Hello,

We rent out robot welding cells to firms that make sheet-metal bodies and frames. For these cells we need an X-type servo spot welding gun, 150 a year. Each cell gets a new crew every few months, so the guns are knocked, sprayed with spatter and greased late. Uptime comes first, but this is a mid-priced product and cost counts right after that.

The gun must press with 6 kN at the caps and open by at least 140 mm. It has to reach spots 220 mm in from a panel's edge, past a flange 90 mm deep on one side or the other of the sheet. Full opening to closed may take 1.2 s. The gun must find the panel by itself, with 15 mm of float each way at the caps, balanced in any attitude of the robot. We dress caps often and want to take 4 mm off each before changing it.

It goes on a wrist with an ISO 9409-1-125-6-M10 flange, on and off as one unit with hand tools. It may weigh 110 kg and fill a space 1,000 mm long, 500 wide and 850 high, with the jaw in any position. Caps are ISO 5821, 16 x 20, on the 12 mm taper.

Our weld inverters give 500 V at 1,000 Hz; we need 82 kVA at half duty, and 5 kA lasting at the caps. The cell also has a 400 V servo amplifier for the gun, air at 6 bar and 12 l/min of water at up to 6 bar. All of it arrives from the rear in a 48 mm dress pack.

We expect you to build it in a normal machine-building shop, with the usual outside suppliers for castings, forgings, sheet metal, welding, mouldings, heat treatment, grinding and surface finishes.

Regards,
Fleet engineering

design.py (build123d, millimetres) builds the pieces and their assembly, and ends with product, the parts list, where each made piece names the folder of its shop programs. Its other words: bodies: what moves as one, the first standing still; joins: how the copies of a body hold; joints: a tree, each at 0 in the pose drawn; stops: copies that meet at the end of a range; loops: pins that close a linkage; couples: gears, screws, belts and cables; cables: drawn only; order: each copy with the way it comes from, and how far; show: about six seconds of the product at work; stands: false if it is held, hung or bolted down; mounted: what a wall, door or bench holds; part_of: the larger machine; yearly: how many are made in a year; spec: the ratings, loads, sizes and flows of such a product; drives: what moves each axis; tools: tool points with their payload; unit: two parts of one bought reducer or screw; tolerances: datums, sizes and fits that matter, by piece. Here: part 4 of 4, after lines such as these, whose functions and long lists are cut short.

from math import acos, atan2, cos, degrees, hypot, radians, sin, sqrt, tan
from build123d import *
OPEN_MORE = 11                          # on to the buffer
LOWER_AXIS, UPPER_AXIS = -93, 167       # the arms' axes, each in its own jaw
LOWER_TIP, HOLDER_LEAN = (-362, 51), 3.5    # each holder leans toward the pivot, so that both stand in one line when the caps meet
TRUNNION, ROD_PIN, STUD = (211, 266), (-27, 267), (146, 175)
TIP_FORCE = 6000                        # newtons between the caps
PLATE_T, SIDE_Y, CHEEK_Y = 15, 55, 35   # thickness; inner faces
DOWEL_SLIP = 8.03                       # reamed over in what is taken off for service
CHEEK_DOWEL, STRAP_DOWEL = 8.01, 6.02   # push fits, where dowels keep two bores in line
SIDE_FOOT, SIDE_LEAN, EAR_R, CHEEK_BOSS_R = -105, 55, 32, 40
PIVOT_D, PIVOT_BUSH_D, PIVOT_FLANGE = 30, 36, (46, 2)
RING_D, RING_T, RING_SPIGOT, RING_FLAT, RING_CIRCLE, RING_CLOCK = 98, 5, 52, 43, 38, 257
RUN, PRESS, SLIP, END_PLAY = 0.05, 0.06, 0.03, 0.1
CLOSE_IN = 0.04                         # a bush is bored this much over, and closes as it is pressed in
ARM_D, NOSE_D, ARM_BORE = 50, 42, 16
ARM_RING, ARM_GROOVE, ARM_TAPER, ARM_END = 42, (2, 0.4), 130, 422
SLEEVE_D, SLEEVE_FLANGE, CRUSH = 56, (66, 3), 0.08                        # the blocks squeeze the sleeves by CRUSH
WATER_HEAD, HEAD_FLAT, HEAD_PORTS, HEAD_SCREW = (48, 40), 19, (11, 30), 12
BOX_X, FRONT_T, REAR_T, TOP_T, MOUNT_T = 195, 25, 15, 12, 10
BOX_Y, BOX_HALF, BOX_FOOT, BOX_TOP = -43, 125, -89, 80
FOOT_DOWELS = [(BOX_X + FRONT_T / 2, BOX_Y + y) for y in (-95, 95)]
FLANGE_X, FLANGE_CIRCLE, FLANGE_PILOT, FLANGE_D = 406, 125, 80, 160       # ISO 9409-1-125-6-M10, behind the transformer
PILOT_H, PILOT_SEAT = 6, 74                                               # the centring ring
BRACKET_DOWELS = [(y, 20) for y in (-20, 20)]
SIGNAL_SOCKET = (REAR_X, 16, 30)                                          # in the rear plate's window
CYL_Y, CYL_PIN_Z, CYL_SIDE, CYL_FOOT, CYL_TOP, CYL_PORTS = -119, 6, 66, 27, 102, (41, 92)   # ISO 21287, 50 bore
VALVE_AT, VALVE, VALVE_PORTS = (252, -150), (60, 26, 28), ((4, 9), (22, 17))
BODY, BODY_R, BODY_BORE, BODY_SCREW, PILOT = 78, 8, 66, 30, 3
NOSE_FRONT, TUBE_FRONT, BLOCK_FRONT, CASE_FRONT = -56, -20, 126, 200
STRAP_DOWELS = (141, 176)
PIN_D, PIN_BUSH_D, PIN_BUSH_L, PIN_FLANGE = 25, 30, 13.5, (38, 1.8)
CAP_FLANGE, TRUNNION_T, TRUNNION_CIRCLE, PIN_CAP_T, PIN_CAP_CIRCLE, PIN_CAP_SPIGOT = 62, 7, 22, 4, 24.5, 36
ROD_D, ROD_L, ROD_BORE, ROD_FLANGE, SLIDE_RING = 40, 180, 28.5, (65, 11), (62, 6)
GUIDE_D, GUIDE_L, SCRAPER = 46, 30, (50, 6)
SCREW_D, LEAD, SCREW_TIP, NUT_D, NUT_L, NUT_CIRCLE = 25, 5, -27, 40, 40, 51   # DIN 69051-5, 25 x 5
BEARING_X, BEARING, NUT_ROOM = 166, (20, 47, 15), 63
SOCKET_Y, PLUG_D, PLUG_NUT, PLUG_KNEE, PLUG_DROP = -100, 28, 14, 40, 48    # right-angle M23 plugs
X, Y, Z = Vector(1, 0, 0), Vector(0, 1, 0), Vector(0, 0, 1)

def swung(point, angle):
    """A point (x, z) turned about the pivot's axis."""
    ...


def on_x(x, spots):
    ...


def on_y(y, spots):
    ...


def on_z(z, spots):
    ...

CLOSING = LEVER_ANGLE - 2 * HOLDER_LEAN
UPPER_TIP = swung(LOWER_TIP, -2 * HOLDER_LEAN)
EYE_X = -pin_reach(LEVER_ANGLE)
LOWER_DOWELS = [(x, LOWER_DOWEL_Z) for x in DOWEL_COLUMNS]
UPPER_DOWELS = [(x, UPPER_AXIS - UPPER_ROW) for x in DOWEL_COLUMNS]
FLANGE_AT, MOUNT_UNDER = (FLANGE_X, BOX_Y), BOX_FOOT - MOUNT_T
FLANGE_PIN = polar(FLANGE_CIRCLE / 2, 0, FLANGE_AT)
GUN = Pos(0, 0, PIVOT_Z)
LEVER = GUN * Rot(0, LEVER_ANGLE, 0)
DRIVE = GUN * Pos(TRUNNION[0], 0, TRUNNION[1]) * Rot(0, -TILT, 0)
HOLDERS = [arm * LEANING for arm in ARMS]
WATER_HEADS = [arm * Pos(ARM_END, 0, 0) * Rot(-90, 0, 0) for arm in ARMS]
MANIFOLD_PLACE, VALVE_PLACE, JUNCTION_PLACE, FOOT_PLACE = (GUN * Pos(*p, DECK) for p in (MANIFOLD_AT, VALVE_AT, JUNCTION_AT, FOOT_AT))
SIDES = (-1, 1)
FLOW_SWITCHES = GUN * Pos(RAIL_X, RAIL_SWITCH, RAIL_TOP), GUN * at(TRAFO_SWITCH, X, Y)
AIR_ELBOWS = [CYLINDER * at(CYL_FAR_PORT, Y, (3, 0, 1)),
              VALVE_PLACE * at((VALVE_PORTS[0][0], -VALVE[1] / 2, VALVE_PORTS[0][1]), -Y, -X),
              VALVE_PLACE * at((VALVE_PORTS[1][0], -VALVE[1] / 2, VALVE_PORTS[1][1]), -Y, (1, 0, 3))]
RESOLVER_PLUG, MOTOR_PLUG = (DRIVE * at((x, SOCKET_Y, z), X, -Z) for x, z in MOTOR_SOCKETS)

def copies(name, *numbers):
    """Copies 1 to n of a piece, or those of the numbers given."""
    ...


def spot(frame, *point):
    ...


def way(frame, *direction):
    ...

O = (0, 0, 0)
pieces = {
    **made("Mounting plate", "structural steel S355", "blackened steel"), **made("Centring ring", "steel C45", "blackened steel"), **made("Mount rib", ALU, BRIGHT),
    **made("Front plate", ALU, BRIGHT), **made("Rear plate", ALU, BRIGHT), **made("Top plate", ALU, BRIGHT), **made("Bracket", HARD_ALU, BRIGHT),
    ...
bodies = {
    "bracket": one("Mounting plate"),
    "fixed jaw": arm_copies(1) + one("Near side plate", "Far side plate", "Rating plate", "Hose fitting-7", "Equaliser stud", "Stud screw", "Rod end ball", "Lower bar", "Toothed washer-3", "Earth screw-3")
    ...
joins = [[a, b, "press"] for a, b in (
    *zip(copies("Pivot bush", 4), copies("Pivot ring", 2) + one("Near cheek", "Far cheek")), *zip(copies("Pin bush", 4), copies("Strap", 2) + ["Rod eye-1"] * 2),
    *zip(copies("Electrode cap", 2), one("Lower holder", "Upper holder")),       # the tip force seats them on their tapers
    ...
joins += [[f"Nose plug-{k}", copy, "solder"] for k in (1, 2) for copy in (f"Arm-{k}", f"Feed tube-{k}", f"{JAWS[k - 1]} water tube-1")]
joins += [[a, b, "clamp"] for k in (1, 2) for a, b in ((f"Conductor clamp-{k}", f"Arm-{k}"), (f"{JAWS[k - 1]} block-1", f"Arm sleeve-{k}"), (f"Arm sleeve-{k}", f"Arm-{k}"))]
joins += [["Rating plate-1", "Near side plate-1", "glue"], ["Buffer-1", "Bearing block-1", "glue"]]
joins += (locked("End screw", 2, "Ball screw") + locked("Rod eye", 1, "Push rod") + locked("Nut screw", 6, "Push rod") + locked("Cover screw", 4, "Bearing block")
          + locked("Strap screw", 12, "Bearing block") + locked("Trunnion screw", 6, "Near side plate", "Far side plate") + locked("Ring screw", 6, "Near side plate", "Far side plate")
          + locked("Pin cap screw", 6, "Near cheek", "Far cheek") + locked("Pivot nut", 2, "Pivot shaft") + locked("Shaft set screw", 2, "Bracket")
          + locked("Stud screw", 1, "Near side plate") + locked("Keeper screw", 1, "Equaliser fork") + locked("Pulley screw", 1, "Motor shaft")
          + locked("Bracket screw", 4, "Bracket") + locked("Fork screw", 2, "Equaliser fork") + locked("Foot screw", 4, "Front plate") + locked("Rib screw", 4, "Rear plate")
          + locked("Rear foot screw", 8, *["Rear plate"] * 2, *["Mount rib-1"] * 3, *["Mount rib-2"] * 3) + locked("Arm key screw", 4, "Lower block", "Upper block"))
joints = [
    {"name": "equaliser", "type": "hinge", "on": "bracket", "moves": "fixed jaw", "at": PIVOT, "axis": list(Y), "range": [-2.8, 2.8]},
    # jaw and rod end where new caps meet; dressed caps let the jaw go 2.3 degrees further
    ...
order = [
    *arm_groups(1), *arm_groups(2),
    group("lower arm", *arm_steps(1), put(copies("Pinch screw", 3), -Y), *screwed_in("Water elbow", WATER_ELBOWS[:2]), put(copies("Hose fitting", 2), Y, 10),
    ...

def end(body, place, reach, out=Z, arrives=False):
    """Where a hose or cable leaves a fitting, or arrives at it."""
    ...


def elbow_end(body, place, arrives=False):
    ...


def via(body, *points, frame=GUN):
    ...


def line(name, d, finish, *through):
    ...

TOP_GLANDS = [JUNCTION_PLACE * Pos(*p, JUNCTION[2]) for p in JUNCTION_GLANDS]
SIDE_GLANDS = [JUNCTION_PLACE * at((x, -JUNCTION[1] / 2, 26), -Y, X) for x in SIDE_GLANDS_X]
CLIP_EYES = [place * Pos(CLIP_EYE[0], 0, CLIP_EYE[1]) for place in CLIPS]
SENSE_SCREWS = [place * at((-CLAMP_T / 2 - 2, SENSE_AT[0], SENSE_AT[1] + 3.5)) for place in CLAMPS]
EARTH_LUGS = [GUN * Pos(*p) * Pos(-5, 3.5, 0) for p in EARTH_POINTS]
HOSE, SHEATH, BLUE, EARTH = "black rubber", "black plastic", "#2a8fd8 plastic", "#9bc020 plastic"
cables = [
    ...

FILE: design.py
    line("air supply tube", 8, BLUE, end("bracket", SIDE_GLANDS[2], 8), *via("bracket", (324, -84, 116), (334, -118, 122), (332, -146, 156), (300, -166, 161)), elbow_end("bracket", AIR_ELBOWS[2], True)),
    line("solenoid cable", 4, SHEATH, end("bracket", SIDE_GLANDS[0], 8), *via("bracket", (282, -78, 116), (274, -113, 121), (257, -141, 158)), end("bracket", VALVE_PLACE * Pos(-20, 0, VALVE[2]), 22, arrives=True)),
    line("flow sensor cable", 4, SHEATH, end("bracket", SIDE_GLANDS[1] * Pos(-2, 0, 0), 8), *via("bracket", (302, -76, 104), (328, -98, 99), (338, -146, 116)), end("bracket", FLOW_SWITCHES[0] * Pos(0, 0, 9), 8, X, True)),
    line("transformer flow sensor cable", 4, SHEATH, end("bracket", SIDE_GLANDS[1] * Pos(2, 0, 0), 8), *via("bracket", (308, -72, 103), (338, -98, 98), (346, -150, 100)),
         end("bracket", FLOW_SWITCHES[1] * Pos(0, 0, 9), 8, X, True)),
    line("transformer signal cable", 6, SHEATH, end("bracket", GUN * Pos(*SIGNAL_SOCKET), 12, X), *via("bracket", (362, 22, 54), (355, 38, 100), (350, 39, 140), (330, 35, 168)),
         end("bracket", TOP_GLANDS[3], 8, arrives=True)),
    line("lower sense wire", 3, "red plastic", end("fixed jaw", SENSE_SCREWS[0], 0), *via("fixed jaw", (-108, 47, -52), (-93, 37, -44), (-80, 22, -38), (-58, 6, -34), (-44, -11, -36), (-24, -26, -36), (20, -34, -40), (66, -44, -34)),
         *via("bracket", (113, -46, -20), (146, -44, 36), (174, -36, 99), (226, 4, 111), (262, 25, 158)), end("bracket", TOP_GLANDS[0] * Pos(0, -1.5, 0), 8, arrives=True)),
    line("upper sense wire", 3, "red plastic", end("moving jaw", SENSE_SCREWS[1], 0), *via("moving jaw", (-108, 50, 206), (-98, 49, 213), (-70, 58, 208), frame=LEVER), *via("moving jaw", (-40, 80, 180), frame=LEVER),
         *via("bracket", (52, 77, 100), (95, 77, 68), (177, 75, 128), (258, 40, 164)), end("bracket", TOP_GLANDS[0] * Pos(0, 1.5, 0), 8, arrives=True)),
    line("frame earth wire", 5, EARTH, end("bracket", EARTH_LUGS[0], 0, -X), *via("bracket", (228, 89, -66)), end("bracket", EARTH_LUGS[1] * Pos(10, 0, 0), 0, X, True)),
    line("jaw earth wire", 5, EARTH, end("bracket", EARTH_LUGS[1], 0, -X), *via("bracket", (170, 88, -74), (135, 88, -48), (112, 83, -11)), end("fixed jaw", EARTH_LUGS[2] * Pos(10, 0, 0), 0, X, True)),
    line("motor cable", 10, SHEATH, end("actuator", MOTOR_PLUG * Pos(0, 0, PLUG_KNEE), PLUG_DROP, X), *via("actuator", (159, -86, 57), (164, -41, 46), (149, 0, 48), frame=DRIVE),
         end("actuator", CLIP_EYES[2] * Pos(3.5, 0, 0), 0, Y), *via("actuator", (121, 114, 40), (94, 136, -15), frame=DRIVE), *via("bracket", (303, 83, 192)), end("bracket", TOP_GLANDS[2], 8, arrives=True)),
    line("resolver cable", 7, SHEATH, end("actuator", RESOLVER_PLUG * Pos(0, 0, PLUG_KNEE), PLUG_DROP, X), *via("actuator", (102, -85, 38), (131, -45, 43), (129, 0, 49), frame=DRIVE),
         end("actuator", CLIP_EYES[2] * Pos(-5, 0, 0), 0, Y), *via("actuator", (108, 113, 40), (73, 133, -12), frame=DRIVE), *via("bracket", (279, 81, 193)), end("bracket", TOP_GLANDS[1], 8, arrives=True)),
]


def held(*features):
    return {"general": "ISO 2768-mK", "features": [feature for group in features for feature in group]}


def bores(points, d, size="H7", **more):
    """Round features, each by a point on its axis."""
    return [{"at": [round(v, 3) for v in p], "d": d, "size": size, **more} for p in points]


def dowel_holes(points, d, position=0.02):
    return bores(points, d, position=position)


def dowelled(face, points, d, position, *features):
    """A piece whose datums are the face that it seats on and its two dowel holes."""
    aside = (Vector(points[1]) - Vector(points[0])).normalized() * d / 2
    return {"datums": [list(face), *[[round(v, 3) for v in Vector(p) + aside] for p in points]], **held(dowel_holes(points, d, position), *features)}


def journal(d, z, size="h6"):
    return [{"at": [d / 2, 0, z], "size": size}]

def bush(bore, outside, z):
    return held(journal(outside + PRESS, z, CLOSE), bores([(0, 0, z)], bore + CLOSE_IN))


def side_plate_fits(inner, z):
    places = lambda points: on_z(z, [swung(p, SIDE_LEAN) for p in points])
    walls = [[round(v, 3) for v in p] for p in places([(a, b - DOWEL_SLIP / 2) for a, b in LOWER_DOWELS])]      # of the reamed dowel holes
    return {"datums": [[RING_D, 0, inner], *walls],
            **held([{"at": p, "size": "H7", "position": 0.045} for p in walls], bores(places([(0, 0)]), RING_SPIGOT), bores(places([TRUNNION]), PIN_BUSH_D))}


def cheek_fits(y):
    return held(dowel_holes(on_y(y, UPPER_DOWELS), CHEEK_DOWEL, 0.022), bores([(0, y, 0)], PIVOT_BUSH_D), bores(on_y(y, [ROD_PIN]), PIN_CAP_SPIGOT))


CLOSE = [-0.01, 0.01]
tolerances = {
    "Bracket": dowelled((BOX_X, 0, 0), on_x(BOX_X - 5, BRACKET_DOWELS), 8, 0.026, bores([O], PIVOT_D)),
    "Front plate": held(dowel_holes(on_x(BOX_X + 5, BRACKET_DOWELS) + on_z(BOX_FOOT + 5, FOOT_DOWELS), DOWEL_SLIP, 0.025)),
    "Mounting plate": dowelled((BOX_X + FRONT_T / 2, BOX_Y, BOX_FOOT), on_z(BOX_FOOT - 5, FOOT_DOWELS), 8, 0.033,
                               dowel_holes(on_z(BOX_FOOT - 5, [FLANGE_PIN]), 10, 0.04), dowel_holes(on_z(BOX_FOOT - 5, [FLANGE_AT]), PILOT_SEAT, 0.04)),
    "Centring ring": held(journal(FLANGE_PILOT, -PILOT_H / 2, "h7"), journal(PILOT_SEAT + PRESS, MOUNT_T / 2, CLOSE)),
    "Near side plate": side_plate_fits(0, 5), "Far side plate": side_plate_fits(PLATE_T, PLATE_T - 5), "Near cheek": cheek_fits(-CHEEK_Y - 5), "Far cheek": cheek_fits(CHEEK_Y + 5),
    "Lower block": held(dowel_holes(on_y(5 - SIDE_Y, LOWER_DOWELS) + on_y(SIDE_Y - 5, LOWER_DOWELS), 8), bores([(0, 0, LOWER_AXIS)], SLEEVE_D)),
    "Upper block": held(dowel_holes(on_y(5 - CHEEK_Y, UPPER_DOWELS) + on_y(CHEEK_Y - 5, UPPER_DOWELS), 8), bores([(0, 0, UPPER_AXIS)], SLEEVE_D)),
    "Arm sleeve": held(bores([(20, 0, 0)], SLEEVE_D + CRUSH, [0, 0.04]), bores([(20, 0, 0)], ARM_D, [-0.04, 0])), "Arm": held(bores([(ARM_END - 60, 0, 0)], ARM_D, "js8")),
    "Pivot bush": bush(PIVOT_D, PIVOT_BUSH_D, -PLATE_T / 4), "Pin bush": bush(PIN_D, PIN_BUSH_D, -PIN_BUSH_L / 2), "Guide bush": bush(ROD_D, GUIDE_D, GUIDE_L / 2),
    "Pivot ring": held(bores([(0, 0, -5)], PIVOT_BUSH_D, "H8"), journal(RING_SPIGOT - 2 * RUN, -5, "js8")), "Pivot shaft": held(journal(PIVOT_D - RUN, 0)),
    "Trunnion pin": held(journal(PIN_D - RUN, -PLATE_T - 4), journal(PIN_BUSH_D - RUN, -5)), "Rod pin": held(journal(PIN_D - RUN, -PLATE_T - 4), journal(PIN_CAP_SPIGOT - SLIP, -5)),
    "Pin cap": held(bores([(0, 0, -10)], PIN_D), journal(PIN_CAP_SPIGOT - SLIP, -5, "h7")),
    "Strap": held(dowel_holes([(x, 0, 5) for x in STRAP_DOWELS], STRAP_DOWEL, 0.025), bores([(0, 0, 5)], PIN_BUSH_D)),
    "Rod eye": held(bores([O], PIN_BUSH_D)), "Push rod": held(bores([(ROD_L / 2, 0, 0)], ROD_D - RUN, "h6"), bores([(ROD_L - 3, 0, 0)], NUT_D)),
    "Actuator nose": held(bores([(TUBE_FRONT - 10, 0, 0)], GUIDE_D)), "Actuator tube": held(bores([O], BODY_BORE, "H8")),
    "Bearing block": held(dowel_holes([(x, s * (BODY / 2 - 5), 0) for x in STRAP_DOWELS for s in SIDES], 6), bores([(BEARING_X + BEARING[2], 0, 0)], BEARING[1])),
}

product = {
    "name": "X-type servo spot welding gun",
    "yearly": 150,
    "part_of": "welding robot", "stands": False, "mounted": ["Mounting plate-1"],
    "pieces": pieces, "bodies": bodies, "joins": joins, "joints": joints, "order": order, "cables": cables, "tolerances": tolerances,
    "loops": [{"between": ["push rod", "moving jaw"], "at": spot(DRIVE, EYE_X, 0, 0), "axis": list(Y)},
              {"between": ["piston", "fixed jaw"], "at": spot(GUN, STUD[0], CYL_Y, STUD[1]), "axis": list(Y), "type": "ball"}],
    "couples": [{"follows": "screw", "drive": "rod", "ratio": 360 / LEAD, "between": ["Ball screw-1", "Ball nut-1"], "unit": True},
                {"follows": "motor", "drive": "screw", "between": ["Motor pulley-1", "Screw pulley-1"], "belt": "Belt-1"}],
    "stops": [{"joint": "jaw", "at": -round(CLOSING, 2), "between": copies("Electrode cap", 2)}],
    "drives": [{"joint": "jaw", "by": ["Servo motor-1", "Motor shaft-1"], "rated": 3000, "peak": 3600, "speed": 26, "brake": True},      # with the caps closed: 11 kN on a lever of 268
               {"joint": "equaliser", "by": ["Air cylinder-1", "Piston rod-1"], "rated": 154, "peak": 170, "speed": 20, "brake": False}],       # at 6 bar, pulling and pushing
    "tools": [{"on": "Electrode cap-2", "at": spot(LEVER, UPPER_TIP[0], 0, UPPER_TIP[1]), "payload_kg": 0}],
    "show": [{"move": {"jaw": OPEN_MORE}, "seconds": 1}, {"move": {"equaliser": 2}, "seconds": 0.6}, {"move": {"jaw": -round(CLOSING, 2)}, "seconds": 1.4},
             {"move": {"equaliser": 1}, "seconds": 0.8}, {"move": {"jaw": 0}, "seconds": 1}, {"move": {"equaliser": -2}, "seconds": 0.6}, {"move": {"equaliser": 0}, "seconds": 0.6}],
    "spec": {"grams": 85000,
             "volts": 500, "watts": 82000,      # 82 kVA at half duty
             "mates": [["Mounting plate-1", "PCD 125"]],
             "work": [{"drive": "rod", "by": "motor", "out": "jaw", "travel": 25, "newtons": round(TIP_FORCE * hypot(*LOWER_TIP)), "rated": 13000}],
             "loads": [{"on": "Electrode cap-1", "newtons": TIP_FORCE, "way": way(HOLDERS[0], *-Z), "at": spot(GUN, LOWER_TIP[0], 0, LOWER_TIP[1])},
                       {"on": "Electrode cap-2", "newtons": TIP_FORCE, "way": way(HOLDERS[1], *-Z), "at": spot(LEVER, UPPER_TIP[0], 0, UPPER_TIP[1])},
                       {"in": "Water manifold-1", "bar": 6}, {"in": "Air cylinder-1", "bar": 6}],
             "flows": [{"of": "water", "bar": 6, "in": spot(head, HEAD_PORTS[1], 0, HEAD_FLAT), "out": spot(head, HEAD_PORTS[0], 0, HEAD_FLAT), "bore": 3} for head in WATER_HEADS]},
}
